We want an app-controlled toy tank with tracks and a camera. Kids drive it from a phone, see and hear what it sees and hears, and sneak up on their family, including in a dark room without giving themselves away. It goes to one national retail chain, about 100,000 a year. They reopen the price every year and charge us for returns, so this is a mid-priced gift where every piece and every minute of assembly counts, but it can't feel flimsy.

It lives on hard floors, rugs and the odd dry patio. It should do 0.35 m/s on fresh batteries, turn on the spot in a hallway, climb a 20 degree ramp and clear things 10 mm high. Kids will shove it along with the power off, and lean on it with about 50 N, sometimes right over a wheel. The view has to be adjustable from level to at least 20 degrees up and stay where it's put. The phone must connect straight to the tank, with no home network, and hold the picture at 25 m indoors. You should be able to see on the tank that it's on and linked.

Power comes from ordinary AA cells, which the chain sells on the next hook (IEC LR6, up to 14.5 mm across and 50.5 mm long). We promise 2.5 hours of play on a level floor. Getting at the cells must take a screwdriver, and the door's fastener mustn't come off and get lost. The shelf space is 300 mm wide, 220 mm deep and 210 mm high, with everything fitted, and it should stay under 1 kg with cells. How it's made and who makes it is up to you.

The designer's answer:

**What the floor and the child ask for**

At about 0.9 kg the tank weighs 8.8 N. A 20 degree ramp takes 8.8 × sin 20° = 3.0 N, or 1.5 N a track. At a tread radius of 33.5 mm that is 0.05 N m on each driven wheel. Turning on the spot is no harder: scrubbing 99 mm of track sideways asks for 0.7 to 1.4 N a side.

The hard cases come from the child. One is 50 N pressed down over a single wheel. The other is a shove with the power off, which turns the motors into generators.

**Two motors, and gears that can be pushed**

Turning on the spot needs opposite belt speeds, so each track gets its own motor. One motor with a steering clutch saves a motor but can't reverse one side alone.

A worm would give the reduction in one stage. It would also lock, so that every shove drags the belts, and at about 40% efficiency it wastes the cells. I use three spur stages of module 0.5: 48/12 × 48/12 × 56/12 = 74.7 to 1.

A 260-size motor gives 2.2 mN m at 0.35 A. Through three stages of 90% that is 2.2 × 74.7 × 0.73 = 0.12 N m at the wheel, over twice what the ramp needs. The belts slip at about 0.114 N m at a grip of 0.77, only 5% below the motor's rating. A grippier rug may overload it, so its heating has to be tested.

A jammed track stalls the motor at 0.44 N m. That puts 0.44 / 0.014 = 31 N on the output gear's teeth, which are 6 mm wide. The processor cuts the motor after 0.3 s, and each motor also has a resettable fuse. There is no slip clutch. The mating pinion's roots then see 31 / (6 × 0.5 × 0.245) = 42 MPa, and acetal yields at about 65; repeated stalls are to be tested.

At 115 rpm the 38-tooth wheel moves 38 × 5.35 mm of belt a turn, which is 0.39 m/s. Shoved at 1 m/s, each motor would generate about 16 V, so a suppressor diode holds the supply rail to 12 V.

**Keeping a soft belt tight**

The belt is moulded polyurethane, with teeth inside and cross ribs outside, and has no cord. It is moulded 3 mm shorter than its 396 mm path and pulls about 3.3 N a run when stretched on.

With fixed axles, a belt 2 mm off its length would pull anything from 1.1 to 5.5 N. So each front axle rides in an acetal slide, pushed forward by a 6.7 N spring of 0.84 N/mm. The same 2 mm error then moves the slide by less than 1 mm, and the pull of a new belt stays between 3.0 and 3.7 N. As the belt creeps, the slide can follow by 1.5 mm; a long run must show if that is enough.

The slide can go 3 mm back, which shortens the path by 6 mm. That leaves 3 mm of slack for laying on the belt. The wheels are split into drum and disc, so the belt goes on sideways before the disc closes the outer flange. Both flanges flare by 12 degrees to lead a wandering belt back, and stand 0.5 mm inside the tread.

**Six cells low in the floor**

Play on a level floor takes about 4 W, so 2.5 hours needs 10 Wh. An AA alkaline gives roughly 1.8 Wh at this rate. Four cells would last at most 1.8 hours; six last about 2.7 and give 9 V.

Two layers of three would lift the main board by some 15 mm, past the shells' seam. Six side by side fit a bay 56 by 92 mm between the motors. The pitch is 15.2 mm, and low ribs on roof and door leave 14.6 mm for a 14.5 mm cell.

The door has two tabs and one M3 screw. The screw's waist hangs in a lip in the door, so it turns free of the hull and stays with the door.

**A hull that closes from below**

Two white ABS shells meet at a level seam 48.5 mm up. The lower one carries the drives, slides, cells and main board; the upper one carries the radio and the spine. Walls are 2 mm, with 0.6 degrees of draft. The floor stands 12 mm clear.

The gearboxes and slides drop in from above, through open notches in the side walls. Tongues on the upper shell close the notches. This makes assembly quick, but it puts the tongues in the load path. With 52 N on a driven wheel, the gearbox's screwed ears hold its inner end, and the tongue takes about 52 × 52 / 29 = 93 N. It is only about 1.1 mm thick, so this is the place to test first. Before that its buckling must be worked out, and the tongue thickened if need be.

The output shaft is 5.92 mm steel in two bronze bushes. At the outer bush it sees 52 × 23.3 / 20.4 = 59 MPa, far below the 200 MPa or so at which soft C10C yields. Gussets on the gearbox bosses lead a push on the wheel into the floor.

**The camera's view**

A motor for the tilt would need its own gears, driver and leads. The view only has to be set and stay, so it is tilted by hand.

The pod turns between the cheeks of a black spine, from level to 25 degrees up. Its lens barrel stops on a wall at the chin, and its back on a wall behind. A rubber ring on each side is squeezed by 17% against the outside of the cheek. I estimate 0.1 N m of friction, many times the moment of a 27 g pod.

A white lamp would give the tank away, and even an 850 nm LED glows faintly red from the front. So a single 940 nm LED beside the lens lights the room: its light lies 90 nm further from red, where the eye no longer sees it. The camera sees less well by it too, so the picture must be tested, with a camera ordered without an infrared filter. The microphone sits under a ring of holes in the spine's deck.

**Radio, boards and leads**

The tank makes its own Wi-Fi network. An aerial inside the shell would lie among motors, cells and leads. I put a bought rubber antenna on the right of the upper shell and accept the 187 mm of height.

Two LEDs show power and link through clear windows in the spine, and two small boards light the orange strips in the seam. All of them would show in a dark room, so the app gets a sneaking mode, in which the processor puts them out. Plugs differ in series or pin count wherever their wiring differs, so a wrong plug does no harm. Leads between the shells run in combs or through a window, with enough slack to lift the upper shell 80 mm and unplug them.

**Making 100,000 a year**

At this volume moulds pay for themselves, so the shells, spine, pod, wheels and gear cases are injection-moulded ABS. Each colour is its own piece, which saves painting. This asks for draft, even walls and rounded inside corners.

Gears are acetal, except the one that meshes with the motor's pinion, which is nylon. Shafts are cold-headed, which forms their hexagons and the front axles' collars without cutting. Cell contacts are stamped, and bushes are sintered. Motors, camera, radio, antenna, switch, rings, pins and screws are bought.

**Putting it together and opening it again**

Gearboxes, pod and spine are built as units. The lower shell takes the contacts from below, then switch, gearboxes, slides, covers and main board from above. Light strips and their boards slide into slotted ribs. Ten ramps lead the upper shell onto the seam, and eight screws close it from below.

Drums, belts and discs go on after that, with one screw a wheel; antenna, cells and door come last. A worn belt can be changed without opening the hull.

**Check against the brief**

- Size: met, at 265 mm wide, 191 mm long and 187 mm high in a space of 300 by 220 by 210 mm.
- Mass under 1 kg: met on an estimate of 900 g; to be weighed.
- Speed: met by calculation, 0.39 m/s on fresh cells against 0.35. It falls as they empty.
- Ramp and turning on the spot: met by calculation, with 0.12 N m against 0.05.
- Clearance: met, 12 mm against 10.
- View: met for range, 0 to 25 degrees against 20. How well it holds is to be tested.
- 2.5 hours on a level floor: to be tested; about 2.7 by estimate. Hard play takes about 7 W and empties the cells in 1.5 hours at most.
- 50 N on the hull or over a wheel: to be tested, at the tongues and the slides' covers above all. The tongues' buckling and the covers' bending have to be worked out first.
- Shoving: the rail is held to 12 V, which its parts must be rated for; gear wear is to be tested.
- Direct link, status lights and sneaking mode: the parts are in place, to be tested with their software. Range of 25 m, sound and the view in the dark: to be tested.
- Staying unseen in a dark room: to be tested with the sneaking mode's software, which must put out the strips and status lights. The 940 nm lamp has no glow that the eye can see.
- Staying unheard: to be tested. At full speed the motor turns at 115 × 74.7 = 8,590 rpm, so its 12-tooth pinion whines at about 1,700 Hz, which may carry in a quiet room. If it does, the sneaking mode must cap the speed.
- Seeing on the tank that it is on and linked: missed while a child sneaks, because the lights that show it are out. I ask the buyer whether the phone alone may show it then. The model has no other sign for it.
- Cells and door: met. Cells of 14.5 by 50.5 mm fit, and the screw's 3 mm thread can't slip through the door's 2.6 mm lip.
- Price: not costed; pieces, moulds and assembly time have to be added up.
- Solid feel: to be judged on moulded samples.

Two more points stay open. Nothing seals the axles, so rug fluff and damp can get in; they need felt washers or seals. Play in the slides also lets the front wheels lean by about 0.6 degrees; the 0.2 mm gap under the covers must shrink if the belts wander.

design.py (build123d, millimetres) builds the pieces and their assembly, and ends with product, the parts list, where each made piece names the folder of its shop programs. Its other words: bodies: what moves as one, the first standing still; joins: how the copies of a body hold; joints: a tree, each at 0 in the pose drawn; holds_by: the pair that keeps a setting, or hand, or load; stops: copies that meet at the end of a range; couples: gears, screws, belts and cables; rolls: how it runs on the floor; springs: their two ends; cables: drawn only; order: each copy with the way it comes from, and how far; show: about six seconds of the product at work; along: threaded on before the wire is fixed; yearly: how many are made in a year; spec: the ratings, loads, sizes and flows of such a product; turn: leaves its place by turning; drives: what moves each axis. Part 1 of 3:

FILE: design.py
"""App-controlled camera tank: two moulded shells, a black spine with a tilting camera pod, and two belt tracks."""

import functools
import math
from itertools import accumulate

from build123d import *


# x runs to the vehicle's left, y to its rear. Copy 1 of a pair is on its right, copy 2 on its left.
SIDES = (-1, 1)
DRAFT = math.tan(math.radians(0.6))
SHUT = math.tan(math.radians(4))  # lean of the edges along which a mould's cavity shuts on its core
WALL, THIN, RIB = 2, 1.6, 1.3  # shells, small mouldings and ribs
ROOT_R = WALL / 4  # at the roots of ribs, bosses and steps; where two walls meet, the inside radius is half the wall

# Tapping screws: diameter, clearance hole, pilot, boss, head, height of head
SCREW_D, SCREW_HOLE, PILOT, BOSS, SCREW_HEAD, SCREW_HIGH = 2.6, 2.9, 2.15, 5.4, 4.9, 2.15
SMALL_D, SMALL_HOLE, SMALL_PILOT, SMALL_BOSS, SMALL_HEAD, SMALL_HIGH = 2.2, 2.5, 1.85, 4.6, 4.2, 1.8

# Hull
FLOOR, SEAM = 12, 48.5
FENDER_X, TUB_X, SPINE_X = 108.5, 97, 22.6
FENDER_LEAN, FENDER_EDGE, ARCH_R = 0.025, 2, 36
HORN_Z, HORN_R, BILGE_R = 33, 6, 5.5
LIP, LIP_EDGE = 4.5, 0.25  # width over which the shells flare into the lip beside the spine, and the radius of its edge
# Side lines from the front seam over the top to the rear seam, as (y, z): at the fender, at the shoulder beside the spine,
# on the spine's rim and on its deck; last, the power by which the shell swells from fender to shoulder.
SIDE_LINES = [
    ((-86.5, SEAM), (-89, SEAM), (-94, SEAM), (-86, SEAM), 1),
    ((-85, 56.5), (-88, 60), (-93, 61), (-85.5, 62), 1),
    ((-81, 64.5), (-84.5, 72.5), (-89.5, 74.5), (-82.5, 75), 1),
    ((-75, 71), (-78, 84.5), (-82, 87.5), (-76, 86), 1),
    ((-66.5, 75.5), (-67.5, 94), (-70, 98), (-66.5, 93.5), 1),
    ((-55, 77.5), (-53, 99.5), (-54, 104), (-54, 98), 1.05),
    ((-38, 78), (-35, 100.5), (-35, 105), (-35, 99.5), 1.1),
    ((-15, 78.3), (-13, 98), (-13, 102.5), (-13, 97.5), 1.2),
    ((10, 78.5), (10, 93), (10, 98.5), (10, 93.5), 1.4),
    ((35, 78.5), (34, 86), (35, 92.5), (35, 87.5), 2),
    ((56, 78.2), (55, 80.5), (57, 86.5), (56, 82), 3),
    ((67, 76.5), (67, 77), (71, 82), (69, 77.5), 3),
    ((76, 71.5), (76.5, 72), (81, 76.5), (78, 72), 2),
    ((82, 64), (83.5, 64.5), (88.5, 68.5), (83.3, 65), 1),
    ((85.3, 56.5), (87.5, 56.5), (92.5, 59), (85.5, 57), 1),
    ((86.5, SEAM), (89, SEAM), (94, SEAM), (86, SEAM), 1),
]
TUB_LINE = [(86.5, SEAM), (85.7, 37), (83, 27), (77, 19), (67, 13.7), (52, FLOOR)]  # the same at both ends
DECK_STATIONS, TUB_STATIONS = range(20, 111, 3), range(-6, 111, 4)  # x of the lofts' sections
SHELL_SCREWS = [(48, -75, 65), (84, -75, 59), (48, 75, 59), (84, 75, 59)]  # x, y, height of the joint
WELL_D, TOWER_D, TOWER_RIM, TOWER_LEAD = 5.8, 8.6, 2, 0.8
GUIDE_HIGH, SIDE_GUIDE_Y, END_GUIDES = 7, 73, [(34, -1), (34, 1), (66, 1)]  # ramps that lead the upper shell onto the seam: x, end
LEAD_COMBS, COMB_Z = [(-12.5, [(-3, 2.3), (2, 1.8)]), (36, [(-16, 2.3)])], 69  # under the bridge: y, and each slot's x and width
STRIP_X, STRIP_LONG, STRIP_HIGH, STRIP_PROUD = 67, 52.5, 8, 2
STRIP_FLANGE, STRIP_RIBS, LIGHT_BOARD_AT, LIGHT_BOARD, LIGHT_PADS_Y = 3, 10, 6.1, (46, 11, 1), -2.5  # behind the shell's face
LIGHT_TONGUE = (2 * STRIP_RIBS - 2, 2, 0.5)  # under a light board, between the lower shell's two ribs: width, depth, root radius
ANTENNA_AT, ANTENNA_HOLE, ANTENNA_SEAT, ANTENNA_TIP = (-69.5, 11), 12, 72, 187
RADIO_AT, RADIO_HOLES = (-60, 45, 69), 18

# Spine
RIM_WALL, CHEEK_X, SPINE_PLAY = 1.7, 19, 0.15
TROUGH_Y, TROUGH_Z, TROUGH_WALL = (-24, 44), 79, 1.8  # the upper shell's bridge under the spine
SPRUE_Y, SPRUE_HOLE, WINDOW_AT = 7, 5, -4  # in that bridge: where its sprue is drilled out, and the way of the status lead
DECK_SCREWS = [(s * 7.25, y) for y in (-19, 18) for s in SIDES]
TAIL_SCREWS, TAIL_Z, SKIRT = [(s * 7.25, 62) for s in SIDES], 70, 8
DECK_WALL, DECK_HALF, BROW_Y, BROW_R = 1.8, 19.1, -63.5, 6
DOME_Y, DOME_Z, DOME_R, DOME_HOLES, DOME_DISH = -43, 102.3, 10, 12, 1.1
BEZEL_Y, BEZEL_BOW, SEAM_WIDE, SEAM_DEEP = -61.5, 1.8, 0.6, 0.35  # the seam across rim and deck, behind the camera's opening
PANEL_X, PANEL_Y, PANEL_HIGH = (1, 13.5), (-27, 24), 2.6
STUD_X, STUD_Y, STUD_Z = 9.5, 28.5, 90.8  # behind the panels
WINDOW_X, WINDOW_Y = (8.5, 16.5), (-58, -55.5)
NOZZLE_Y, NOZZLE_Z, NOZZLE_R, NOZZLE_LONG, NOZZLE_TIP_R, NOZZLE_RISE, NOZZLE_PETALS = 76, 68.5, 13.6, 21, 8.4, 1, 12
CHIN_WALL_Y = -74.5
STATUS_Z, STATUS_BOARD, STATUS_SCREWS = 88, (34, 28, 1), [(s * 12, -35.5) for s in SIDES]
STATUS_Y, STATUS_SOCKET = -45.5, (0, 10)

# Camera pod: z of the piece is the line of sight
PIVOT_Y, PIVOT_Z, TILT, TILT_MOST = -47, 54, 10, 25
POD_R, POD_HALF, POD_LOW, POD_BACK, POD_WALL, HOOD_Z = 27, 17.9, -19.5, -6, 1.7, 35.5
LENS_R, LAMP_R, LAMP_AT, LAMP_HOLE, HOOD_RING = 11.3, 8, (9, 15.5), 4.6, 2.5
CAMERA_Z, CAMERA_SCREWS = 10, [(-9.5, 9.5), (9.5, -9.5)]
TRUNNION_D, TRUNNION_AF, TRUNNION_SUNK, TRUNNION_FLOOR, FRICTION_CORD = 8, 5, 1.2, 1, 1.5
COLLAR_D, COLLAR_X, PAD_X = 11, 18.95, 13.1  # the pod's thrust collars, and the pads behind them
RING_FLOOR, RING_GROOVE = 22, (1.9, 0.9)  # x of the floor of a trunnion's groove, which squeezes its ring by 17%; its width and depth

# Tracks: z of the pieces is the axle, z = 0 the middle of the belt
AXLE_Y, AXLE_Z, BELT_X = 49.5, 33.5, 119.75
WHEEL_R, WHEEL_TEETH, DRUM_RIBS = 33, 38, 96
BELT_TEETH, BELT_WIDE, BELT_IN, BELT_OUT, BELT_TOOTH = 75, 10.6, 31.5, 32.9, 2.5
BELT_SHORT = 0.0075  # share by which a belt is shorter than its path: stretched on, it pulls about 3.3 N a run and balances the idler's spring
FLARE = math.tan(math.radians(12))  # of both flanges, which lead the belt onto its seat
SEAT_HALF, FLANGE, DRUM_END, HUB_END, HUB_FACE = 5.5, 3, -18.75, -19.25, -0.25
SPOKES, SPOKE_AT, SPOKE_LONG, SPOKE_WIDE, SPOKE_WALL, SPOKE_FACE = 6, 19.6, 24.5, 7.4, 1.1, 12.75
SEAT_R = BELT_IN - BELT_TOOTH
PILOT_ROOT, DRUM_LEAD = 1, 0.8  # chamfers at the root of the disc's pilot and in the drum's mouth, which takes it
SHAFT_D, HEX_AF, HEX_LONG, HEX_PLAY, NOSE_AF, NOSE_LONG = 6, 5, 10, 0.04, 8.2, 2.5
SHAFT_END = HUB_FACE - THIN  # the wheel screw clamps the disc and the floor of the drum's socket onto it
SHAFT_JOURNAL, AXLE_HEAD, WHEEL_SCREW, WHEEL_THREAD = SHAFT_D - 0.08, (8, 1.5), 2.5, 6

# Gearbox: z of the pieces runs outward from the motor's face, x from the output shaft to the motor
MOTOR_X, MODULE, SHIFT, BACKLASH = 72.5, 0.5, 0.3, 0.08
PINION_TEETH, GEAR_TEETH, OUTPUT_TEETH = 12, 48, 56
SECOND_AT = MODULE * (PINION_TEETH + OUTPUT_TEETH) / 2
FIRST_AT = SECOND_AT + MODULE * (PINION_TEETH + GEAR_TEETH) / 2
MOTOR_AT = FIRST_AT + MODULE * (PINION_TEETH + GEAR_TEETH) / 2
PINION_Z, FIRST_Z, SECOND_Z, OUTPUT_Z = (3.8, 7.4), (4.4, 6.9, 11.6), (7.6, 11.1, 17.8), (4.55, 11.8, 17.8)
GATE_PAD_AT, GATE_PAD_D = 7, 2.4  # on the output gear's web: it takes the mould's gate, clear of the bush
CASE_ENDS, CASE_HALF, CASE_DEEP, CASE_R = (-17, 57.5), 16.8, 18.5, 4.3
CASE_SCREWS = [(x, s * (CASE_HALF - CASE_R)) for x in (CASE_ENDS[0] + CASE_R, CASE_ENDS[1] - CASE_R) for s in SIDES]
EARS, EAR_HOLE, EAR_HALF, CASE_STOPS = (-12, 27.5), 5, 1.15, (8.5, 41.5)
BRACE_LONG, BRACE_WALL = 27, 1.1  # of the gusset on each boss under an ear, from the boss's middle
BUSH_D, BUSH_LONG, BUSH_Z, BUSH_BOSS, SHAFT_Z = 9, 6, (-1.6, 18), 12, -1.2
PIN_D, PIN_LONG, PIN_Z = 2, 18, 2
MOTOR_D, MOTOR_LONG, MOTOR_HOLES, MOTOR_SHAFT, MOTOR_FLAT, MOTOR_TIP = 23.8, 27, 7.5, 2, 0.6, 8.5

# Idler slide: z of the piece runs outward, x to the rear
SLIDE_X, SLIDE_WIDE, SLIDE_NOSE, SLIDE_ENDS, SLIDE_HALF, SLIDE_TRAVEL = 65, 29.6, 35.2, (-11, 21), 5.5, (-1.5, 3)
SLIDE_TAIL, NOSE_D = (7, 34), 9.4  # width and end of the tail that keeps it from cocking under the belt's pull
SPRING_AT, SPRING_D, SPRING_WIRE, SPRING_FITTED, SPRING_FREE = 17, 7, 0.7, 17, 25
RAIL_Z, COVER_Z, COVER_SCREWS = AXLE_Z - SLIDE_HALF - 0.05, AXLE_Z + SLIDE_HALF + 0.15, [(89.5, -65.5), (89, -22.5)]
FLOOR_BOSSES = [*((x, y, COVER_Z) for x, y in COVER_SCREWS), *((MOTOR_X - EAR_HOLE, AXLE_Y - x, AXLE_Z - EAR_HALF) for x in EARS)]  # cored from below

# Battery bay for six IEC LR6 (AA) cells, and the floor's other fittings
CELL_D, CELL_LONG, CELL_PITCH, CELL_Z, CELLS = 14.3, 50.3, 15.2, 21.4, 6
BAY_X, BAY_Y, BAY_TOP, DOOR_WALL = 28, 46, 29, 1.8
CRADLE_X, CRADLE = 19, 0.3  # low ribs on roof and door, which keep the cells from rattling
DOOR_X, DOOR_Y, DOOR_TABS, DOOR_SCREW_X, DOOR_SEAT = (-34.5, 31), 48, (-24, 24), 36.5, 16
DOOR_SCREW_LONG, DOOR_THREAD, DOOR_WAIST, DOOR_LIP, DOOR_WELL = 10, 4, 2.2, 2.6, 2.6  # a captive M3: its thread is turned once through the door's lip
INSERT_Z = DOOR_SEAT + DOOR_THREAD + 0.5  # the thread comes free before it meets the lip
NAIL_NOTCH = (41, 45.7, -5, 5)  # x and y, under the door's tip
CONTACT_T, CONTACT_HIGH, DIMPLE_D, DIMPLE_HIGH, CONTACT_GAP = 0.4, 14.4, 1.9, 0.9, 2.4
LUG, LUG_HOLE, LUG_RISE = (3, 7.5), 1.4, BAY_TOP + DOOR_WALL - CELL_Z  # a contact's lug passes the roof and is bent over it
CELL_SPRING_D, CELL_SPRING_WIRE, CELL_SPRING_FREE = 4.8, 0.5, 6.5
CELL_SPRING = 2 * (BAY_X - CONTACT_T) - DIMPLE_HIGH - CELL_LONG
CELL_YS = [((CELLS - 1) / 2 - k) * CELL_PITCH for k in range(CELLS)]  # from minus to plus, which ends beside the switch
LINKS = [((-1) ** k, (CELL_YS[k] + CELL_YS[k + 1]) / 2) for k in range(CELLS - 1)]  # end of the bay, y
TERMINALS = [(-1, CELL_YS[0]), (-1, CELL_YS[-1])]
SWITCH_AT, RESET_AT, FITTING_Z, FITTING_HOLES, SWITCH_TRAVEL, SWITCH_TAGS = (-52, -32), (52, -32), 21, 9.5, 3.4, 4.5
RESET_BOARD, RESET_SOCKET = (19, 26, 1), (6.2, 0)
MAIN_AT, MAIN_BOARD, MAIN_HOLES = (0, 10, 38), (76, 80, 1.6), [(sx * 22, sy * 35) for sx in SIDES for sy in SIDES]
SOCKETS = {"battery": (-33, 27), "right motor": (-33, 15), "left motor": (33, 15), "right light": (-33, -34), "left light": (33, -34),
           "camera": (-10, -35), "lamp": (1, -35), "status": (11.5, -35), "radio": (-33, -16), "reset": (33, -17)}  # on the main board
# JST series of each socket. Series and pin count differ wherever the pin-out does, so that no lead fits a socket that would harm it.
PLUGS = {"battery": "XH", "right motor": "PH", "left motor": "PH", "right light": "ZH", "left light": "ZH",
         "camera": "PH", "lamp": "PH", "status": "ZH", "radio": "XH", "reset": "PH"}
PLUG_PITCH = {"XH": 2.5, "PH": 2, "ZH": 1.5}


# ---------------------------------------------------------------- forms that several pieces share

def post(x, y, root, tip, d):
    """A drafted boss or core pin along z, d across at its tip."""
    high = abs(tip - root)
    return Solid.make_cone(d / 2 + high * DRAFT, d / 2, high, Plane((x, y, root), z_dir=(0, 0, tip - root)))


def cored(x, y, mouth, floor, d):
    """A drafted hole along z, d across at its mouth."""
    return post(x, y, mouth, floor, d - 2 * abs(floor - mouth) * DRAFT)


def turned(*profile):
    """A round part from its half section, as (radius, z)."""
    with BuildPart() as part:
        with BuildSketch(Plane.XZ):
            Polygon(*profile, align=None)
        revolve()
    return part.part


def seat(x, y, z0, z1, d, land):
    """A moulded hole along z with a straight land of 3 that starts at z = land; from there it opens by the draft."""
    levels = sorted({round(z, 3) for z in (z0, land, land + 3, z1)})
    return Pos(x, y) * turned((0, z0), *((d / 2 + max(land - z, z - land - 3, 0) * DRAFT, z) for z in levels), (0, z1))


def rod(x, y, z0, z1, d):
    """A plain cylinder along z."""
    return Solid.make_cylinder(d / 2, abs(z1 - z0), Plane((x, y, min(z0, z1))))


def screw_boss(x, y, root, tip, small=False, floor=None):
    """A boss whose pilot hole is cored to its root, or to z = floor, with a lead-in."""
    outer, pilot = (SMALL_BOSS, SMALL_PILOT) if small else (BOSS, PILOT)
    lead_in = Solid.make_cone(pilot / 2 + 0.3, pilot / 2 - 0.1, 0.4, Plane((x, y, tip), z_dir=(0, 0, root - tip)))
    return post(x, y, root, tip, outer).cut(cored(x, y, tip, floor or root, pilot), lead_in)


def rib(x0, x1, y0, y1, root, tip):
    """A drafted rib or pocket along z; x and y are its sizes at the tip."""
    (x0, x1), (y0, y1), high = sorted((x0, x1)), sorted((y0, y1)), abs(tip - root)
    more = high * DRAFT
    base = Plane((x0 - more, y1 + more if tip > root else y0 - more, root), x_dir=(1, 0, 0), z_dir=(0, root - tip, 0))
    return Solid.make_wedge(x1 - x0 + 2 * more, high, y1 - y0 + 2 * more, more, more, x1 - x0 + more, y1 - y0 + more, base)


def slab(x0, x1, y0, y1, z0, z1):
    """A plain block between two corners."""
    return Solid.make_box(abs(x1 - x0), abs(y1 - y0), abs(z1 - z0), Plane((min(x0, x1), min(y0, y1), min(z0, z1))))


def across(points, x0, x1):
    """A polygon of (y, z) drawn from x0 to x1."""
    return Solid.extrude(Face(Wire.make_polygon([(x0, y, z) for y, z in points])), (x1 - x0, 0, 0))


def leaning(x0, x1, y0, y1, z, low, top):
    """A block from low to top that reaches from y0 to y1 at height z; its ends open upward by the lean of a shut-off."""
    under, over = (z - low) * SHUT, (top - z) * SHUT
    return across([(y0 + under, low), (y1 - under, low), (y1 + over, top), (y0 - over, top)], x0, x1)


def longest(edges, count=1):
    return edges.sort_by(SortBy.LENGTH)[-count:]


def level(edges, z):
    """Those of the edges that lie flat at height z."""
    return edges.filter_by(lambda edge: all(abs((edge @ t).Z - z) < 0.01 for t in (0, 0.4, 1)))


def u_wire(half, y, z=SEAM, top=130):
    """A U across y: round below z, and opening by the draft above it."""
    wide = half + (top - z) * DRAFT
    corners = [(half, y, z), (wide, y, top), (-wide, y, top), (-half, y, z)]
    return Wire([Edge.make_three_point_arc(corners[3], (0, y, z - half), corners[0]), *map(Edge.make_line, corners, corners[1:])])


def u_prism(half, y0=-130, y1=130, z=SEAM):
    return Solid.extrude(Face(u_wire(half, y0, z)), (0, y1 - y0, 0))


def inset(line, depth):
    """A side line, front to rear over the top, moved inward by depth; its ends stay level."""
    out = []
    for k, (y, z) in enumerate(line):
        if k in (0, len(line) - 1):
            out.append((y - math.copysign(depth, y), z))
            continue
        way = (Vector(y, z) - Vector(line[k - 1])).normalized() + (Vector(line[k + 1]) - Vector(y, z)).normalized()
        out.append((y + depth * way.Y / way.length, z - depth * way.X / way.length))
    return out


def flare(distance):
    """Share of the lip at a distance from the spine's middle: 1 at its rim, dying away outside."""
    inside = (SPINE_X - distance) / LIP
    return math.exp(inside) if inside < 0 else 1.6 - 0.6 * math.exp(-inside / 0.6)


def swell(x, power=1):
    """Share of the shoulder's height at x."""
    share = (FENDER_X - math.hypot(x, 4)) / (FENDER_X - SPINE_X)
    return math.copysign(abs(share) ** power, share)


KNOTS = [0, *accumulate(math.dist(a[1], b[1]) for a, b in zip(SIDE_LINES, SIDE_LINES[1:]))]


def side_curve(x, line, lean=0.035):
    return Edge.make_spline([Vector(x, y, z) for y, z in line], [Vector(0, lean, 1), Vector(0, lean, -1)], parameters=KNOTS, scale=False)


def deck_section(x, depth):
    """The upper shell's outline at x, depth under its surface; it reaches a little below the seam."""
    plain = inset([[f + swell(x, power) * (s - f) for f, s in zip(fender, shoulder)] for fender, shoulder, _, _, power in SIDE_LINES], depth)
    lip = flare(x) * (1 - depth / 4)
    line = [[p + lip * (r - s) for p, r, s in zip(point, row[2], row[1])] for point, row in zip(plain, SIDE_LINES)]
    line[0][1] = line[-1][1] = SEAM - 0.2 - depth / 5
    curve = side_curve(x, line)
    return Wire([curve, Edge.make_line(curve @ 1, curve @ 0)])


@functools.cache
def deck_body(depth):
    """The left half of the upper shell's skin as a solid, depth under its surface."""
    return Solid.make_loft([deck_section(x, depth) for x in DECK_STATIONS])


TUB_CURVE = Edge.make_spline([Vector(p) for p in TUB_LINE], [Vector(-0.035, -1), Vector(-1, 0)])
TUB_STEPS = (0, 0.06, 0.12, 0.18, 0.24, 0.3, 0.36, 0.42, 0.48, 0.55, 0.63, 0.73, 0.85, 1)


def tub_point(x, step, depth=0.0, lip=None):
    """(y, z) on the rear end of the lower shell at x, depth under its surface."""
    point, way = TUB_CURVE @ step, TUB_CURVE % step
    y, z = point.X + depth * way.Y, point.Y - depth * way.X
    fender, shoulder, rim = (SIDE_LINES[-1][k][0] for k in range(3))
    below = SEAM - point.Y
    lip = flare(math.hypot(x, below)) if lip is None else lip
    return y + swell(x) * (shoulder - fender) * (1 - below / (SEAM - FLOOR)) + lip * (1 - depth / 4) * (rim - shoulder + (below / 17) ** 2), z


@functools.cache
def tub_body(depth):
    """The left half of the lower shell's skin as a solid, depth under its surface; it reaches well above the seam."""
    sections, top = [], 70 + depth
    for x in TUB_STATIONS:
        line = [tub_point(x, step, depth) for step in TUB_STEPS]
        line[0] = (line[0][0], SEAM + 0.3 + depth / 5)
        edges = []
        for end in SIDES:
            points = [Vector(x, end * y, z) for y, z in line]
            ways = [Vector(0, -end * 0.06, -1) * TUB_CURVE.length, Vector(0, -end, 0) * TUB_CURVE.length]
            edges += [Edge.make_spline(points, ways, parameters=list(TUB_STEPS), scale=False), Edge.make_line(points[0], (x, points[0].Y, top))]
        (y0, _), (y1, z1) = line[0], line[-1]
        sections.append(Wire([*edges, Edge.make_line((x, -y1, z1), (x, y1, z1)), Edge.make_line((x, -y0, top), (x, y0, top))]))
    return Solid.make_loft(sections)


def beyond_band(depth):
    """All that lies outside the fender's leaning end face, or depth inside it."""
    outline = [*((FENDER_X - depth - (z - SEAM) * FENDER_LEAN, z) for z in (30, 110)), (140, 110), (140, 30)]
    return Solid.extrude(Face(Wire.make_polygon([(x, -120, z) for x, z in outline])), (0, 240, 0))


def wheel_arch():
    with BuildPart() as arch:
        with BuildSketch(Plane.YZ.offset(TUB_X + 4)):
            with Locations((0, AXLE_Z)):
                SlotCenterToCenter(2 * AXLE_Y, 2 * ARCH_R)
        extrude(amount=50)
    return arch.part


def tub_side(z, depth=0.0):
    return TUB_X - depth - (SEAM - z) / 60


def beyond_tub(depth, horn=False):
    """All that lies outside the tub's side wall and its round bilge; with horn, outside the fender's horns too."""
    low, top = FLOOR - 0.3 + depth, 80
    side = [(tub_side(HORN_Z), HORN_Z), (FENDER_X - 0.3, HORN_Z + 0.2), (FENDER_X + 0.6, top)] if horn else [(tub_side(top, depth), top)]
    with BuildPart() as outside:
        with BuildSketch(Plane.XZ) as profile:
            Polygon((80, 0), (140, 0), (140, top), *side[::-1], (tub_side(low, depth), low), (80, low), align=None)
            for corner, radius in [((tub_side(low, depth), low), BILGE_R - depth), *zip(side[:-1], (3, HORN_R))]:
                fillet(profile.vertices().sort_by_distance(corner)[0], radius)
        extrude(amount=120, both=True)
    return outside.part


def strip_place(side):
    """The middle of a light strip on the shell's face: x along the seam, y inward."""
    y0, y1 = (-tub_point(STRIP_X + way * STRIP_LONG / 2, 0)[0] for way in SIDES)
    return Pos(side * STRIP_X, (y0 + y1) / 2, SEAM) * Rot(0, 0, side * math.degrees(math.atan2(y1 - y0, STRIP_LONG)))


def strip_notch():
    with BuildPart() as notch:
        with BuildSketch(Plane.XZ.offset(-STRIP_FLANGE - 0.3)):
            SlotOverall(STRIP_LONG + 0.2, STRIP_HIGH + 0.2)
        extrude(amount=10)
    return strip_place(1) * notch.part


def strip_holders(way):
    """Two slotted ribs in a shell (way 1: the upper) that hold a light strip's flange and its board."""
    deep = way * (LIGHT_BOARD[1] / 2 + 0.15)
    slots = []
    for y, t in ((STRIP_FLANGE, 1.2), (LIGHT_BOARD_AT, LIGHT_BOARD[2])):
        mouth = [(y - 0.9, -way), (y + t + 0.9, -way), (y + t + 0.05, way * 1.6), (y - 0.05, way * 1.6)]
        slots += [rib(-20, 20, y - 0.12, y + t + 0.12, -way, deep), across(mouth, -20, 20)]
    return [strip_place(1) * rib(x - 0.55, x + 0.55, -1, LIGHT_BOARD_AT + 2.6, way * 35, 0).cut(*slots) for x in (-STRIP_RIBS, STRIP_RIBS)]


AXLE_SLOTS = [(y + travel[0] - radius, y + travel[1] + radius, radius)  # y from, to, radius
              for y, travel, radius in ((AXLE_Y, (0, 0), BUSH_BOSS / 2 + 0.2), (-AXLE_Y, SLIDE_TRAVEL, NOSE_D / 2 + 0.4))]


def axle_slots():
    """The notches in the tub's side wall through which the axles are laid in."""
    notches = []
    for y0, y1, radius in AXLE_SLOTS:
        notch = leaning(TUB_X - 2.7, TUB_X + 2, y0, y1, AXLE_Z, AXLE_Z - radius, SEAM + 2)
        notches.append(notch.fillet(radius - 0.5, notch.edges().filter_by(Axis.X).group_by(Axis.Z)[0]))
    return notches


def axle_tongue(y0, y1, radius):
    """Closes an axle's notch from above; its corners lead it in."""
    tip = AXLE_Z + radius + 0.1
    lead_in = across([(y0 + 1, tip), (y1 - 1, tip), (y1 + 8, SEAM + 9), (y0 - 8, SEAM + 9)], TUB_X - 3, TUB_X + 1)
    sides = leaning(TUB_X - 3, TUB_X + 1, y0 + 0.15, y1 - 0.15, AXLE_Z, AXLE_Z, SEAM + 1)
    return rib(TUB_X - RIB + 0.12, TUB_X - 0.12, y0 - 2, y1 + 2, SEAM, tip) & sides & lead_in


def seam_guides():
    """Ribs in the lower shell that rise past the seam as ramps, and set the upper shell's wall before anything else meets."""
    top = SEAM + GUIDE_HIGH
    ramp = across([(-0.1, SEAM), (-0.45, SEAM + 2), (-2.6, top), (-2.6, top + 1), (3, top + 1), (3, SEAM)], -2, 2)
    guide = rib(-0.5, 0.5, -3.6, 1, FLOOR, top) - ramp
    return [*(Pos(TUB_X - RIB, end * SIDE_GUIDE_Y) * Rot(0, 0, -90) * guide for end in SIDES),
            *(Pos(x, end * tub_point(x, 0, WALL)[0]) * Rot(0, 0, 90 - 90 * end) * guide for x, end in END_GUIDES)]


def lead_comb(y, slots):
    """A rib under the bridge whose slots grip the upper half's leads, so that their loops fold over the main board."""
    tip = COMB_Z - 4
    comb = rib(slots[0][0] - 3.4, slots[-1][0] + 3.2, y - RIB / 2, y + RIB / 2, TROUGH_Z - 1, tip)
    for x, wide in slots:
        mouth = across([(-wide / 2 - 0.9, tip - 0.5), (wide / 2 + 0.9, tip - 0.5), (wide / 2 - 0.1, tip + 1.5), (0.1 - wide / 2, tip + 1.5)], -2, 2)
        comb = comb.cut(rib(x - wide / 2, x + wide / 2, y - 2, y + 2, tip - 1, COMB_Z + 1.3), Pos(x, y) * Rot(0, 0, 90) * mouth)
    return comb


# ---------------------------------------------------------------- shells

def trough(depth=0.0):
    """The left half of the upper shell's trough under the spine as a solid, depth under its hidden face."""
    return u_prism(SPINE_X + SPINE_PLAY + TROUGH_WALL - depth) & leaning(0, 30, *TROUGH_Y, TROUGH_Z, TROUGH_Z - WALL + depth, 115)


def make_upper_shell():
    room, outer = deck_body(WALL) - beyond_band(WALL), trough()
    outer = outer.fillet(WALL / 2 + TROUGH_WALL, level(outer.edges(), TROUGH_Z - WALL).sort_by(Axis.X)[-1:])
    bridge = slab(0, 30, TROUGH_Y[0] - 2, TROUGH_Y[1] + 2, TROUGH_Z - 5, TROUGH_Z)
    with BuildPart() as half:
        add(deck_body(0))
        add(beyond_band(0), mode=Mode.SUBTRACT)
        fillet(longest(half.faces().sort_by(Axis.X)[-1].edges()), FENDER_EDGE)
        add(room.fillet(WALL / 2, longest(room.faces().sort_by(Axis.X)[-1].edges())), mode=Mode.SUBTRACT)
        split(bisect_by=Plane.XY.offset(SEAM), keep=Keep.TOP)
        # Inner side wall, the trough, screw bosses and strip holders
        add(rib(TUB_X - RIB, TUB_X, -90, 90, 85, SEAM) & deck_body(WALL / 2))
        fillet(longest(half.edges(Select.NEW), 2), ROOT_R)
        add(outer & (deck_body(WALL / 2) + bridge))
        fillet(longest(half.edges(Select.NEW)), WALL / 2)
        add([feature & deck_body(WALL / 2) for feature in (*strip_holders(1), *(screw_boss(x, y, 100, z) for x, y, z in SHELL_SCREWS))])
        add([wheel_arch(), strip_notch(), u_prism(SPINE_X + SPINE_PLAY) - bridge], mode=Mode.SUBTRACT)
        fillet(longest(half.edges().filter_by(lambda edge: edge.center().X < SPINE_X + 1)), LIP_EDGE)
        fillet(level(half.edges().filter_by(Axis.Y), TROUGH_Z).sort_by(Axis.X)[-1], WALL / 2)
        # Tongues that close the axle slots
        add([axle_tongue(*slot) for slot in AXLE_SLOTS])
    with BuildPart() as shell:
        add([half.part, half.part.mirror(Plane.YZ)])
        add([lead_comb(*comb) for comb in LEAD_COMBS])
        # Antenna well, with the 6.5 hole of an RP-SMA bulkhead socket, and the radio's bosses
        right = deck_body(WALL / 2).mirror(Plane.YZ)
        add(post(*ANTENNA_AT, 95, ANTENNA_SEAT - WALL, ANTENNA_HOLE + 3) & right)
        fillet(shell.edges(Select.NEW), ROOT_R)
        add([screw_boss(RADIO_AT[0] + s * RADIO_HOLES, RADIO_AT[1], 95, RADIO_AT[2], small=True) & right for s in SIDES])
        add([post(*ANTENNA_AT, 95, ANTENNA_SEAT + 1.5, ANTENNA_HOLE - 0.25), rod(*ANTENNA_AT, 60, 75, 6.5)], mode=Mode.SUBTRACT)
        with BuildSketch(Plane((*ANTENNA_AT, ANTENNA_SEAT))):  # keeps the socket from turning
            add(hexagon(8.2))
        extrude(amount=2, mode=Mode.SUBTRACT)
        add([rod(x, y, TROUGH_Z - 3, TROUGH_Z + 1, SCREW_HOLE) for x, y in DECK_SCREWS], mode=Mode.SUBTRACT)
        with BuildSketch(Plane.XY.offset(TROUGH_Z - WALL)):
            with Locations((0, SPRUE_Y)):
                Circle(SPRUE_HOLE / 2)
            with Locations((0, WINDOW_AT)):
                RectangleRounded(13, 7, 1.5)
        extrude(amount=WALL, mode=Mode.SUBTRACT)
    return shell.part


def idler_guide():
    """Rails, end stops and spring pocket for the left slide."""
    front, rear = (-AXLE_Y + end + way for end, way in zip(SLIDE_ENDS, SLIDE_TRAVEL))
    front, rear, inner, middle = front - 0.1, rear + 0.1, SLIDE_X - 0.2, SLIDE_X + SPRING_AT
    back, pocket = -AXLE_Y + SLIDE_ENDS[1] + SPRING_FITTED + 0.1, SPRING_D / 2 + 0.3
    tail_x, tail_y = SLIDE_X + SLIDE_TAIL[0], -AXLE_Y + SLIDE_TAIL[1] + SLIDE_TRAVEL[1] + 0.5
    walls = [(inner - RIB, inner, front - RIB, tail_y), (inner - 1, TUB_X - 1.2, front - RIB, front), (tail_x + 0.8, middle - pocket - 0.5, rear, rear + RIB),
             (middle + pocket + 0.5, TUB_X - 1.2, rear, rear + RIB), (middle - pocket - 1, middle + pocket + 1, back, back + RIB),
             *((middle + s * pocket, middle + s * (pocket + RIB), rear, back + RIB) for s in SIDES)]
    rails = [rib(x - RIB / 2, x + RIB / 2, front - 1, end, FLOOR, RAIL_Z) for x, end in ((SLIDE_X + 3.5, tail_y), (SLIDE_X + SLIDE_WIDE - 4.6, rear + 1))]
    bed = rib(middle - RIB / 2, middle + RIB / 2, rear + 1, back + 1, FLOOR, AXLE_Z - SPRING_D / 2 - 0.1)
    return [*(rib(*wall, FLOOR, COVER_Z) for wall in walls), *rails, bed]


def boss_brace(x, y, z):
    """A gusset on the inboard side of a left gearbox boss, which leads a push on the wheel into the floor."""
    slope = across([(0, FLOOR), (BRACE_LONG, FLOOR), (BRACE_LONG, FLOOR + WALL - 0.5), (BOSS / 2 + 1, z - 1), (0, z - 1)], -2, 2)
    return rib(x - BRACE_LONG, x - BOSS / 2 + 0.7, y - BRACE_WALL / 2, y + BRACE_WALL / 2, FLOOR, z) & Pos(x, y) * Rot(0, 0, 90) * slope


def door_outline(more):
    with BuildSketch() as outline:
        with Locations((sum(DOOR_X) / 2, 0)):
            RectangleRounded(DOOR_X[1] - DOOR_X[0] + 2 * more, 2 * (DOOR_Y + more), 2 + more)
        with Locations((DOOR_SCREW_X - 4, 0)):
            SlotCenterToCenter(8, 12 + 2 * more)
    return outline.sketch


def door_windows():
    return [rib(DOOR_X[0] - 3.6, -BAY_X - 2.6, y - 5.4, y + 5.4, FLOOR + 8, FLOOR + WALL + 0.05) for y in DOOR_TABS]


def nail_notch(more=0.0):
    x0, x1, y0, y1 = NAIL_NOTCH
    return rib(x0 - more, x1 + more, y0 - more, y1 + more, FLOOR + 1 if more else FLOOR - 1, DOOR_SEAT - 0.6 + more)


def bay_room():
    """The cells' room; its roof is rounded less at the ends, where the contacts stand against the wall."""
    room = rib(-BAY_X, BAY_X, -BAY_Y, BAY_Y, FLOOR, BAY_TOP)
    roof = level(room.edges(), BAY_TOP)
    return room.fillet(DOOR_WALL / 2, roof.filter_by(Axis.X)) & room.fillet(BAY_TOP - CELL_Z - CONTACT_HIGH / 2, roof.filter_by(Axis.Y))


def contact_ribs():
    """T-ribs at both ends of the bay, behind which the contacts slide in."""
    ribs, low = [], FLOOR + DOOR_WALL + 0.3
    for end, steps in ((1, (-3, -1, 1, 3)), (-1, (-3, -2, 0, 2, 3))):
        for y in (k * CELL_PITCH for k in steps):
            y0, y1 = max(y - 2.5, -BAY_Y - 1), min(y + 2.5, BAY_Y + 1)
            ribs += [rib(end * (BAY_X - 1.5), end * (BAY_X + 0.5), y - 0.8, y + 0.8, BAY_TOP + 0.5, low), rib(end * (BAY_X - 1.95), end * (BAY_X - 0.95), y0, y1, BAY_TOP + 0.5, low)]
    return ribs


def make_lower_shell():
    horn_back = [(82.3 + (SEAM - z) * 0.085, z) for z in (SEAM + 3, 25)]
    wheel_well = across([*horn_back, *((-y, z) for y, z in horn_back[::-1])], TUB_X - 5, 120) & beyond_tub(0)
    wheel_well = wheel_well.fillet(WALL / 2, longest(wheel_well.edges().filter_by(lambda edge: edge.center().X < TUB_X + 1 and abs(edge.center().Y) > 80), 2))
    room, skin = (tub_body(depth) - beyond_tub(depth) for depth in (WALL, WALL / 2))
    room = room.fillet(WALL / 2, room.faces().sort_by(Axis.X)[-1].edges().filter_by(lambda edge: abs(edge.center().Y) > AXLE_Y))
    towers = [post(x, y, FLOOR, z + TOWER_RIM, TOWER_D) for x, y, z in SHELL_SCREWS]
    with BuildPart() as half:
        add(tub_body(0))
        split(bisect_by=Plane.XY.offset(SEAM), keep=Keep.BOTTOM)
        add(beyond_tub(0, horn=True), mode=Mode.SUBTRACT)
        add(wheel_well, mode=Mode.SUBTRACT)
        add(room, mode=Mode.SUBTRACT)
        # Screw towers, idler guide, the gearbox's bosses with their gussets, its outer stops, strip holders and seam guides
        bosses = [screw_boss(x, y, FLOOR, z, floor=z - 8) for x, y, z in FLOOR_BOSSES]
        add((Part() + [*towers, *idler_guide(), *bosses[len(COVER_SCREWS):]]) & skin)
        fillet(half.edges(Select.NEW).filter_by(lambda edge: edge.center().Z < COVER_Z - 1), ROOT_R)
        inside = [*bosses[:len(COVER_SCREWS)], *strip_holders(-1), *seam_guides(), *(boss_brace(*at) for at in FLOOR_BOSSES[len(COVER_SCREWS):]),
                  *(rib(MOTOR_X + CASE_DEEP + THIN + 0.3, TUB_X - 1.2, AXLE_Y - x - RIB / 2, AXLE_Y - x + RIB / 2, FLOOR, AXLE_Z - 5) for x in CASE_STOPS)]
        add(inside[0].fuse(*inside[1:]) & skin)
        for x, y, z in SHELL_SCREWS:
            add([post(x, y, FLOOR - 1, z - WALL, WELL_D), rod(x, y, z - 3, z + 1, SCREW_HOLE), post(x, y, z + TOWER_RIM, z, BOSS + 0.3)], mode=Mode.SUBTRACT)
            add(Solid.make_cone(BOSS / 2, BOSS / 2 + 0.15 + TOWER_LEAD, TOWER_LEAD + 0.15, Plane((x, y, z + TOWER_RIM - TOWER_LEAD - 0.15))), mode=Mode.SUBTRACT)
        add([strip_notch(), u_prism(SPINE_X + SPINE_PLAY), *axle_slots(), *(post(x, y, FLOOR - 1, z - 9.5, 2.8) for x, y, z in FLOOR_BOSSES)], mode=Mode.SUBTRACT)
        split(bisect_by=Plane.YZ, keep=Keep.TOP)
    with BuildPart() as shell:
        add([half.part, half.part.mirror(Plane.YZ)])
        # Battery bay with the door's rebate and the main board's posts
        with BuildSketch(Plane.XY.offset(FLOOR + 1)):
            add(door_outline(1.8))
        extrude(amount=2 * DOOR_WALL - 1)
        fillet(shell.edges(Select.NEW), ROOT_R)
        add(rib(-BAY_X - 1.8, BAY_X + 1.8, -BAY_Y - 1.8, BAY_Y + 1.8, FLOOR + 1, BAY_TOP + 1.8))
        fillet(shell.edges(Select.NEW), DOOR_WALL / 2)
        add([post(DOOR_SCREW_X, 0, FLOOR + 1, DOOR_SEAT + 1.8, 13), post(DOOR_SCREW_X, 0, DOOR_SEAT, INSERT_Z + 7.5, 8.2), nail_notch(1.7),
             *(screw_boss(MAIN_AT[0] + x, MAIN_AT[1] + y, BAY_TOP + 1, MAIN_AT[2]) for x, y in MAIN_HOLES)])
        # Seats of the power switch and the reset board
        add([screw_boss(x, y + s * FITTING_HOLES, FLOOR + 1, FITTING_Z, small=True) for x, y in (SWITCH_AT, RESET_AT) for s in SIDES])
        add(Pos(*SWITCH_AT) * rib(-6, 6, -7.6, 7.6, FLOOR + 1, FLOOR + 6))
        with BuildSketch(Plane.XY.offset(FLOOR - 1)):
            add(door_outline(0.2))
        extrude(amount=DOOR_WALL + 1, mode=Mode.SUBTRACT)
        add([bay_room(), post(DOOR_SCREW_X, 0, FLOOR, DOOR_SEAT, 9.8), nail_notch(),
             post(DOOR_SCREW_X, 0, FLOOR, INSERT_Z, 4.4), rod(DOOR_SCREW_X, 0, FLOOR, INSERT_Z + 5.7, 4),
             Pos(*SWITCH_AT) * rib(-4.3, 4.3, -5.9, 5.9, FLOOR - 1, FLOOR + 4.2), rod(*RESET_AT, FLOOR - 1, FLOOR + 3, 3)], mode=Mode.SUBTRACT)
        add([Pos(*SWITCH_AT) * slab(-2.2, 2.2, -4.1, 4.1, FLOOR, FLOOR + 7), *door_windows(),
             *(slab(DOOR_X[0] - 0.2, -BAY_X - 2.6, y - 5.4, y + 5.4, FLOOR + 1, FLOOR + 3) for y in DOOR_TABS)], mode=Mode.SUBTRACT)
        dividers = [rib(-22, 22, y - 0.55, y + 0.55, BAY_TOP + 0.5, BAY_TOP - 5.6) for _, y in LINKS]
        add([*contact_ribs(), *dividers, *(slab(s * CRADLE_X, s * (CRADLE_X + RIB), -BAY_Y, BAY_Y, BAY_TOP - CRADLE, BAY_TOP) for s in SIDES)])
        add([slab(end * BAY_X, end * (BAY_X - 1.3), y - 1.8, y + 1.8, BAY_TOP - 0.1, BAY_TOP + 3) for end, y in LINKS + TERMINALS], mode=Mode.SUBTRACT)
    return shell.part


def make_battery_door():
    tab_z = WALL + 0.25
    with BuildPart() as door:
        with BuildSketch():
            add(door_outline(0))
        extrude(amount=DOOR_WALL)
        add(post(DOOR_SCREW_X, 0, 1, DOOR_SEAT - FLOOR, 9.4))
        add([slab(s * CRADLE_X, s * (CRADLE_X + RIB), 1 - BAY_Y, BAY_Y - 1, DOOR_WALL, DOOR_WALL + CRADLE) for s in SIDES])
        for y in DOOR_TABS:
            add([slab(DOOR_X[0], DOOR_X[0] + 2, y - 5, y + 5, 1, tab_z + 1.4), slab(DOOR_X[0] - 2.6, DOOR_X[0] + 1, y - 5, y + 5, tab_z, tab_z + 1.4)])
        add([post(DOOR_SCREW_X, 0, -1, DOOR_WELL, 6.2), rod(DOOR_SCREW_X, 0, 0, 5, DOOR_LIP)], mode=Mode.SUBTRACT)
        with BuildSketch():  # finger grip
            with Locations((22, 0)):
                with GridLocations(3, 0, 3, 1):
                    SlotOverall(18, 1.4, rotation=90)
        extrude(amount=0.4, mode=Mode.SUBTRACT)
    return door.part


def make_light_strip():
    """z points out of the shell's face."""
    back = -STRIP_FLANGE - 1.2
    with BuildPart() as strip:
        with BuildSketch(Plane.XY.offset(-STRIP_FLANGE)):
            SlotOverall(STRIP_LONG, STRIP_HIGH)
        extrude(amount=STRIP_FLANGE + STRIP_PROUD, taper=0.7)
        fillet(strip.edges().group_by(Axis.Z)[-1], 2)
        with BuildSketch(Plane.XY.offset(back)):
            RectangleRounded(STRIP_LONG + 1, LIGHT_BOARD[1], 3)
        extrude(amount=1.2)
        with BuildSketch(Plane.XY.offset(back)):
            SlotOverall(STRIP_LONG - 3.2, STRIP_HIGH - 3.2)
        extrude(amount=STRIP_PROUD - back - THIN, taper=1, mode=Mode.SUBTRACT)
        fillet(level(strip.edges(), STRIP_PROUD - THIN), ROOT_R)
        with Locations((0, -1.1, STRIP_PROUD - THIN), (0, 1.1, STRIP_PROUD - THIN)):  # prisms that spread the light
            Box(STRIP_LONG - 8, 0.9, 0.9, rotation=(45, 0, 0))
    return strip.part


# ---------------------------------------------------------------- spine

def ledge_prism(depth, half=40):
    """All that lies under the spine's deck line, or depth under it."""
    curve = side_curve(-half, inset([row[3] for row in SIDE_LINES], depth), 0.02)
    corners = [curve @ 1, curve @ 1 + Vector(0, 0.6, -35), curve @ 0 + Vector(0, -0.6, -35), curve @ 0]
    return Solid.extrude(Face(Wire([curve, *map(Edge.make_line, corners, corners[1:])])), (2 * half, 0, 0))


def rim_prism(depth=0.0, half=35):
    """All that lies within the spine's rim as seen from the side."""
    curve = side_curve(-half, inset([row[2] for row in SIDE_LINES], depth))
    chin = [tub_point(SPINE_X, step, lip=1) for step in (0.2, 0.42)]
    ends = [Edge.make_three_point_arc(curve @ k, *((-half, end * (y - depth), z) for y, z in chin)) for k, end in enumerate(SIDES)]
    bottom = Edge.make_line(*((-half, end * (chin[1][0] - depth), chin[1][1]) for end in SIDES))
    return Solid.extrude(Face(Wire([curve, *ends, bottom])), (2 * half, 0, 0))


def nozzle_notch():
    return Solid.make_loft([u_wire(NOZZLE_R + 0.5, NOZZLE_Y - 1, NOZZLE_Z), u_wire(NOZZLE_R - 2, NOZZLE_Y + 13, NOZZLE_Z + 0.2)], ruled=True)


CHIN_TOP = PIVOT_Z - LENS_R - (HOOD_Z + CHIN_WALL_Y - PIVOT_Y) * DRAFT  # the lens barrel stops on it when level


# The top edge of the pod's back stops on a wall at STOP_Y at full tilt
STOP_Y = PIVOT_Y + (POD_R + 0.2) * math.sin(math.radians(TILT_MOST)) + (THIN - POD_BACK) * math.cos(math.radians(TILT_MOST))
STOP_Z = 72
CHIN_BACK = [(CHIN_WALL_Y + RIM_WALL - 0.4, 20), (CHIN_WALL_Y + RIM_WALL, 44)]
STOP_BACK = [(STOP_Y - 0.05, STOP_Z), (STOP_Y + WALL - 0.1, STOP_Z), (STOP_Y + WALL, TROUGH_Z)]
CHEEK_SIDE = [(-90, 20), *CHIN_BACK, (-36, 44), *STOP_BACK, (TROUGH_Y[1] + 2, TROUGH_Z), (52, TAIL_Z), (68.5, TAIL_Z), (73, 77), (73, 110), (-90, 110)]


def rim_seam(more=0.0):
    return u_prism(SPINE_X - RIM_WALL + SEAM_DEEP + more) & rib(-30, 30, BEZEL_Y - SEAM_WIDE / 2 - more, BEZEL_Y + SEAM_WIDE / 2 + more, 110, 90)

def make_spine():
    with BuildPart() as well:  # within the rim
        add(u_prism(SPINE_X - RIM_WALL))
        add(ledge_prism(0), mode=Mode.SUBTRACT)
        fillet(well.edges(Select.NEW).filter_by(lambda edge: abs((edge @ 0).X - (edge @ 1).X) < 1 or edge.center().Z < SEAM - 1), ROOT_R)
    with BuildPart() as spine:
        add(rim_prism() & u_prism(SPINE_X))
        add([ledge_prism(WALL), well.part], mode=Mode.SUBTRACT)
        add(u_prism(CHEEK_X + RIM_WALL) & across(CHEEK_SIDE, -30, 30) & ledge_prism(WALL / 2))
        fillet(longest(spine.edges(Select.NEW), 3), RIM_WALL / 2)
        add(u_prism(CHEEK_X, y1=NOZZLE_Y + 0.2), mode=Mode.SUBTRACT)
        add(nozzle_notch(), mode=Mode.SUBTRACT)
        add(rim_seam() - ledge_prism(-0.3), mode=Mode.SUBTRACT)
        # Wall behind the chin, the pod's upper stop, and three bridges that the deck's screws pass
        lean = 0.4 * (CHIN_TOP - 20) / 24
        chin_wall = [(CHIN_WALL_Y - lean, 20), CHIN_BACK[0], (CHIN_BACK[0][0] + lean, CHIN_TOP), (CHIN_WALL_Y, CHIN_TOP)]
        add(across(chin_wall, -30, 30) & u_prism(CHEEK_X + 0.8))
        fillet(longest(spine.edges(Select.NEW)), RIM_WALL / 2)
        stop = across([*STOP_BACK, (TROUGH_Y[0], TROUGH_Z), (TROUGH_Y[0], TROUGH_Z + WALL), (STOP_Y + 0.05, TROUGH_Z + WALL)], -CHEEK_X - 1, CHEEK_X + 1)
        add(stop.fillet(WALL / 2, level(stop.edges().filter_by(Axis.X), TROUGH_Z).sort_by(Axis.Y)[:1]))
        for screws, z in ((DECK_SCREWS, TROUGH_Z), (TAIL_SCREWS, TAIL_Z)):
            add([slab(-CHEEK_X - 1, CHEEK_X + 1, y - 6, y + 6, z, z + WALL) for _, y in screws[::2]])
            fillet(level(spine.edges().filter_by(Axis.Y), z + WALL), ROOT_R)
            add([rod(x, y, z - 1, z + 3, SCREW_HOLE) for x, y in screws], mode=Mode.SUBTRACT)
        with Locations((0, PIVOT_Y, PIVOT_Z)):
            Cylinder(TRUNNION_D / 2 + 0.1, 60, rotation=(0, 90, 0), mode=Mode.SUBTRACT)
    return spine.part


NOZZLE_PLACE = Pos(0, NOZZLE_Y, NOZZLE_Z) * Rot(NOZZLE_RISE - 90, 0, 0)


@functools.cache
def deck_form(depth):
    """The spine's deck with its dome, panels and tail cone as a solid, depth under its surface."""
    with BuildPart() as form:
        with BuildSketch(Plane.XY.offset(NOZZLE_Z)):
            with BuildLine():
                cone = Spline((NOZZLE_R - 0.6 - depth, NOZZLE_Y + 2), (16.8 - depth, 64), (19.7 - depth, 46), (18.6 - depth, 26))
                Polyline(cone @ 1, (0, 26), (0, NOZZLE_Y + 2), cone @ 0)
            make_face()
        revolve(axis=Axis((0, 0, NOZZLE_Z), (0, 1, 0)))
        add(ledge_prism(depth))
        add(Solid.make_cone(DOME_R + 7.5 - depth * 2, DOME_R - depth / 2, 8 - depth * 1.25, Plane((0, DOME_Y, DOME_Z - 8))))
        (x0, x1), (y0, y1) = PANEL_X, PANEL_Y
        outline = [(x0 + depth, y0 + 7 + depth), (x0 + 2.5 + depth, y0 + depth), (x1 - depth, y0 + depth), (x1 - depth, y1 - depth), (x0 + depth, y1 - depth)]
        panel = Solid.extrude(Face(Wire.make_polygon([(x, y, 85) for x, y in outline])), (0, 0, 25)) & ledge_prism(depth - PANEL_HIGH)
        if depth:
            panel = panel.fillet(ROOT_R, panel.faces().sort_by(Axis.Z)[-1].edges())
        add([panel, panel.mirror(Plane.YZ)])
    return form.part


def bulkhead_prism(y0, y1):
    """The outline of the nozzle's bulkhead under the deck, from y0 to y1."""
    half = NOZZLE_R - 0.2
    return u_prism(half, y0, y1, NOZZLE_Z) & Rot(0, 0, 90) * leaning(y0, y1, -half, half, NOZZLE_Z + 5, 40, 130)


def nozzle_slot():
    """The way of the nozzle's screw through the bulkhead, open below."""
    return Pos(0, NOZZLE_Y, NOZZLE_Z) * Rot(180, 0, 90) * leaning(-6, 6, -SCREW_HOLE / 2, SCREW_HOLE / 2, 0, -1.5, 20)


def guide_prongs(more=0.0):
    (x0, x1), (y0, y1) = WINDOW_X, WINDOW_Y
    return [rib(s * (x0 - more), s * (x1 + more), y0 - more, y1 + more, STATUS_Z + 3, 100) for s in SIDES]


def make_spine_deck():
    slant = math.radians(TILT_MOST)
    brow_y, barrel = BROW_Y + 3.2, LAMP_AT[1] + LAMP_R + 0.7
    brow_z = PIVOT_Z + (barrel - (brow_y - THIN - PIVOT_Y) * math.sin(slant)) / math.cos(slant)  # just clear of the lamp barrel at full tilt
    front, bridges = DECK_SCREWS[0][1], TROUGH_Z + WALL
    with BuildPart() as deck:
        with BuildSketch(Plane.XY.offset(50)):
            with Locations((0, BROW_Y - BROW_R + 1)):
                Rectangle(2 * DECK_HALF, 160, align=(Align.CENTER, Align.MIN))
            with Locations((0, BROW_Y)):
                RectangleRounded(2 * DECK_HALF - 2.2, 20, BROW_R, align=(Align.CENTER, Align.MAX), mode=Mode.SUBTRACT)
        extrude(amount=60)
        add(deck_form(0), mode=Mode.INTERSECT)
        add([rod(s * STUD_X, STUD_Y, STUD_Z - 2.8, STUD_Z, 4.4) for s in SIDES])
        add([deck_form(DECK_WALL), *(rod(s * STUD_X, STUD_Y, TROUGH_Z, STUD_Z - THIN, 2) for s in SIDES)], mode=Mode.SUBTRACT)
        # Bulkhead for the nozzle, the wall under the brow, two skirts with a cross rib that stiffen the deck, and screw bosses
        bulkhead = (bulkhead_prism(NOZZLE_Y - 4, NOZZLE_Y + 1) & (NOZZLE_PLACE * slab(-20, 20, -20, 20, -WALL, 2))) - nozzle_slot()
        skirts = [rib(s * (DECK_HALF - 1.5), s * (DECK_HALF - 0.3), brow_y - 1, TROUGH_Y[1], 101, bridges + 0.3) - ledge_prism(DECK_WALL + SKIRT) for s in SIDES]
        add([wall & deck_form(DECK_WALL / 2) for wall in (bulkhead, rib(0.4 - DECK_HALF, DECK_HALF - 0.4, brow_y - THIN, brow_y, 100, brow_z), *skirts)])
        inner = lambda edge: abs(edge.center().X) < DECK_HALF - 1 and brow_y - 0.5 < edge.center().Y < NOZZLE_Y - 1
        fillet(longest(deck.edges(Select.NEW).filter_by(inner), 4), ROOT_R)
        bosses = [*(screw_boss(x, y, 105, bridges) for x, y in DECK_SCREWS), *(screw_boss(x, y, 95, TAIL_Z + WALL) for x, y in TAIL_SCREWS),
                  *(screw_boss(x, y, 105, STATUS_Z + 1, small=True) for x, y in STATUS_SCREWS)]
        add([boss & deck_form(DECK_WALL / 2) for boss in bosses])
        fillet(longest(deck.edges(Select.NEW), len(bosses)), ROOT_R)
        cross_rib = rib(1 - DECK_HALF, DECK_HALF - 1, front - 0.55, front + 0.55, 105, bridges).cut(*(rod(x, y, 70, 110, BOSS - 1) for x, y in DECK_SCREWS))
        add((cross_rib - ledge_prism(DECK_WALL + SKIRT)) & deck_form(DECK_WALL / 2))
        split(bisect_by=Plane(NOZZLE_PLACE), keep=Keep.BOTTOM)
        # The bezel's seam, the dome's dish round its button, the sound holes, and the two light windows
        with BuildSketch(Plane.XY.offset(90), mode=Mode.PRIVATE) as seam:
            with BuildLine():
                bow = ThreePointArc((-DECK_HALF - 1, BEZEL_Y), (0, BEZEL_Y + BEZEL_BOW), (DECK_HALF + 1, BEZEL_Y))
            SlotArc(bow, SEAM_WIDE)
        add(extrude(seam.sketch, amount=15, mode=Mode.PRIVATE) - ledge_prism(SEAM_DEEP), mode=Mode.SUBTRACT)
        add(Pos(0, DOME_Y, DOME_Z) * turned((4.2, 0), (4.7, -DOME_DISH), (7.3, -DOME_DISH), (DOME_R - 0.9, 0)), mode=Mode.SUBTRACT)
        with BuildSketch(Plane((0, DOME_Y, DOME_Z))):
            with PolarLocations(6, DOME_HOLES):
                Circle(0.8)
        extrude(amount=-3, mode=Mode.SUBTRACT)
        add(guide_prongs(0.12), mode=Mode.SUBTRACT)
    return deck.part


def make_light_guide():
    """Two status windows on one bar, which stands on the status board."""
    y0, y1 = WINDOW_Y
    with BuildPart() as guide:
        add([prong & ledge_prism(-0.2) for prong in guide_prongs()])
        add([collar & ledge_prism(DECK_WALL + 0.15) for collar in guide_prongs(0.35)])  # they stop under the deck
        add(slab(-WINDOW_X[1] - 0.5, WINDOW_X[1] + 0.5, y0 - 0.5, y1 + 0.5, STATUS_Z + 2.6, STATUS_Z + 4.2))
        add([slab(x - 0.7, x + 0.7, y0 - 0.4, y1 + 0.4, STATUS_Z + 1, STATUS_Z + 3) for x in (-WINDOW_X[1] + 0.2, 0, WINDOW_X[1] - 0.2)])
    return guide.part


def make_nozzle():
    middle = (NOZZLE_R + NOZZLE_TIP_R) / 2 + 0.5
    with BuildPart() as nozzle:
        with BuildSketch(Plane.XZ):
            with BuildLine():
                ThreePointArc((NOZZLE_R, 1.2), (middle, NOZZLE_LONG / 2), (NOZZLE_TIP_R, NOZZLE_LONG - 0.6))
                # The dish of the exhaust and the hollow
                Polyline((NOZZLE_TIP_R, NOZZLE_LONG - 0.6), (NOZZLE_TIP_R - 0.6, NOZZLE_LONG), (6.4, NOZZLE_LONG), (5.6, 16), (2.5, 16), (0, 17.8),
                         (0, 14.2), (NOZZLE_TIP_R + 0.2, 14.2), (middle - 1.9, NOZZLE_LONG / 2), (NOZZLE_R - 1.9, 0), (NOZZLE_R, 0), (NOZZLE_R, 1.2))
            make_face()
        revolve()
        add(screw_boss(0, 0, 14.5, 0))
        roots = [(NOZZLE_R - 0.8, 2), (middle - 0.6, NOZZLE_LONG / 2), (NOZZLE_TIP_R - 0.7, NOZZLE_LONG + 0.1)]
        seam = Solid.make_loft([Wire.make_polygon([(0, r, z), (1.4, r + 1.6, z), (-1.4, r + 1.6, z)]) for r, z in roots], ruled=True)
        with PolarLocations(0, NOZZLE_PETALS):
            add(seam, mode=Mode.SUBTRACT)
    return nozzle.part


# ---------------------------------------------------------------- camera pod

@functools.cache
def pod_form(depth):
    """The pod's drum with both barrels as a solid, depth under its surface; the hoods are not yet sunk."""
    back = POD_BACK - bool(depth)
    with BuildPart() as form:
        with BuildSketch(Plane.YZ):
            with Locations((0, 0.5)):
                Circle(POD_R - depth)
            Rectangle(80, 0.5 + 2 * 30, align=(Align.CENTER, Align.MAX), mode=Mode.SUBTRACT)
            Polygon((-POD_R, back), (POD_R - depth + 0.2, back), (POD_R - depth - 0.01, 1), (-POD_R, 1), align=None)
        extrude(amount=20, both=True)
        half = POD_HALF - depth - POD_R * DRAFT
        add(rib(-half, half, POD_LOW + depth, 40, back, POD_R + 1), mode=Mode.INTERSECT)
        sides = form.faces().filter_by(lambda f: abs(f.normal_at().X) > 0.9)
        fillet([e for f in sides for e in f.edges() if e.center().Z > back + 0.1 and (depth or e.center().Y > POD_LOW + 0.5)], 2.6 - depth)
        barrels = [post(0, 0, 10, HOOD_Z - 3.2 * depth, 2 * (LENS_R - depth)), post(*LAMP_AT, 5, HOOD_Z - 3.2 * depth, 2 * (LAMP_R - depth))]
        if depth:
            add([barrel.fillet(ROOT_R, level(barrel.edges(), HOOD_Z - 3.2 * depth)) for barrel in barrels])
        else:
            add(Part() + barrels)
            fillet(form.edges(Select.NEW).filter_by(lambda edge: edge.center().Z < POD_R + 1), ROOT_R)
    return form.part
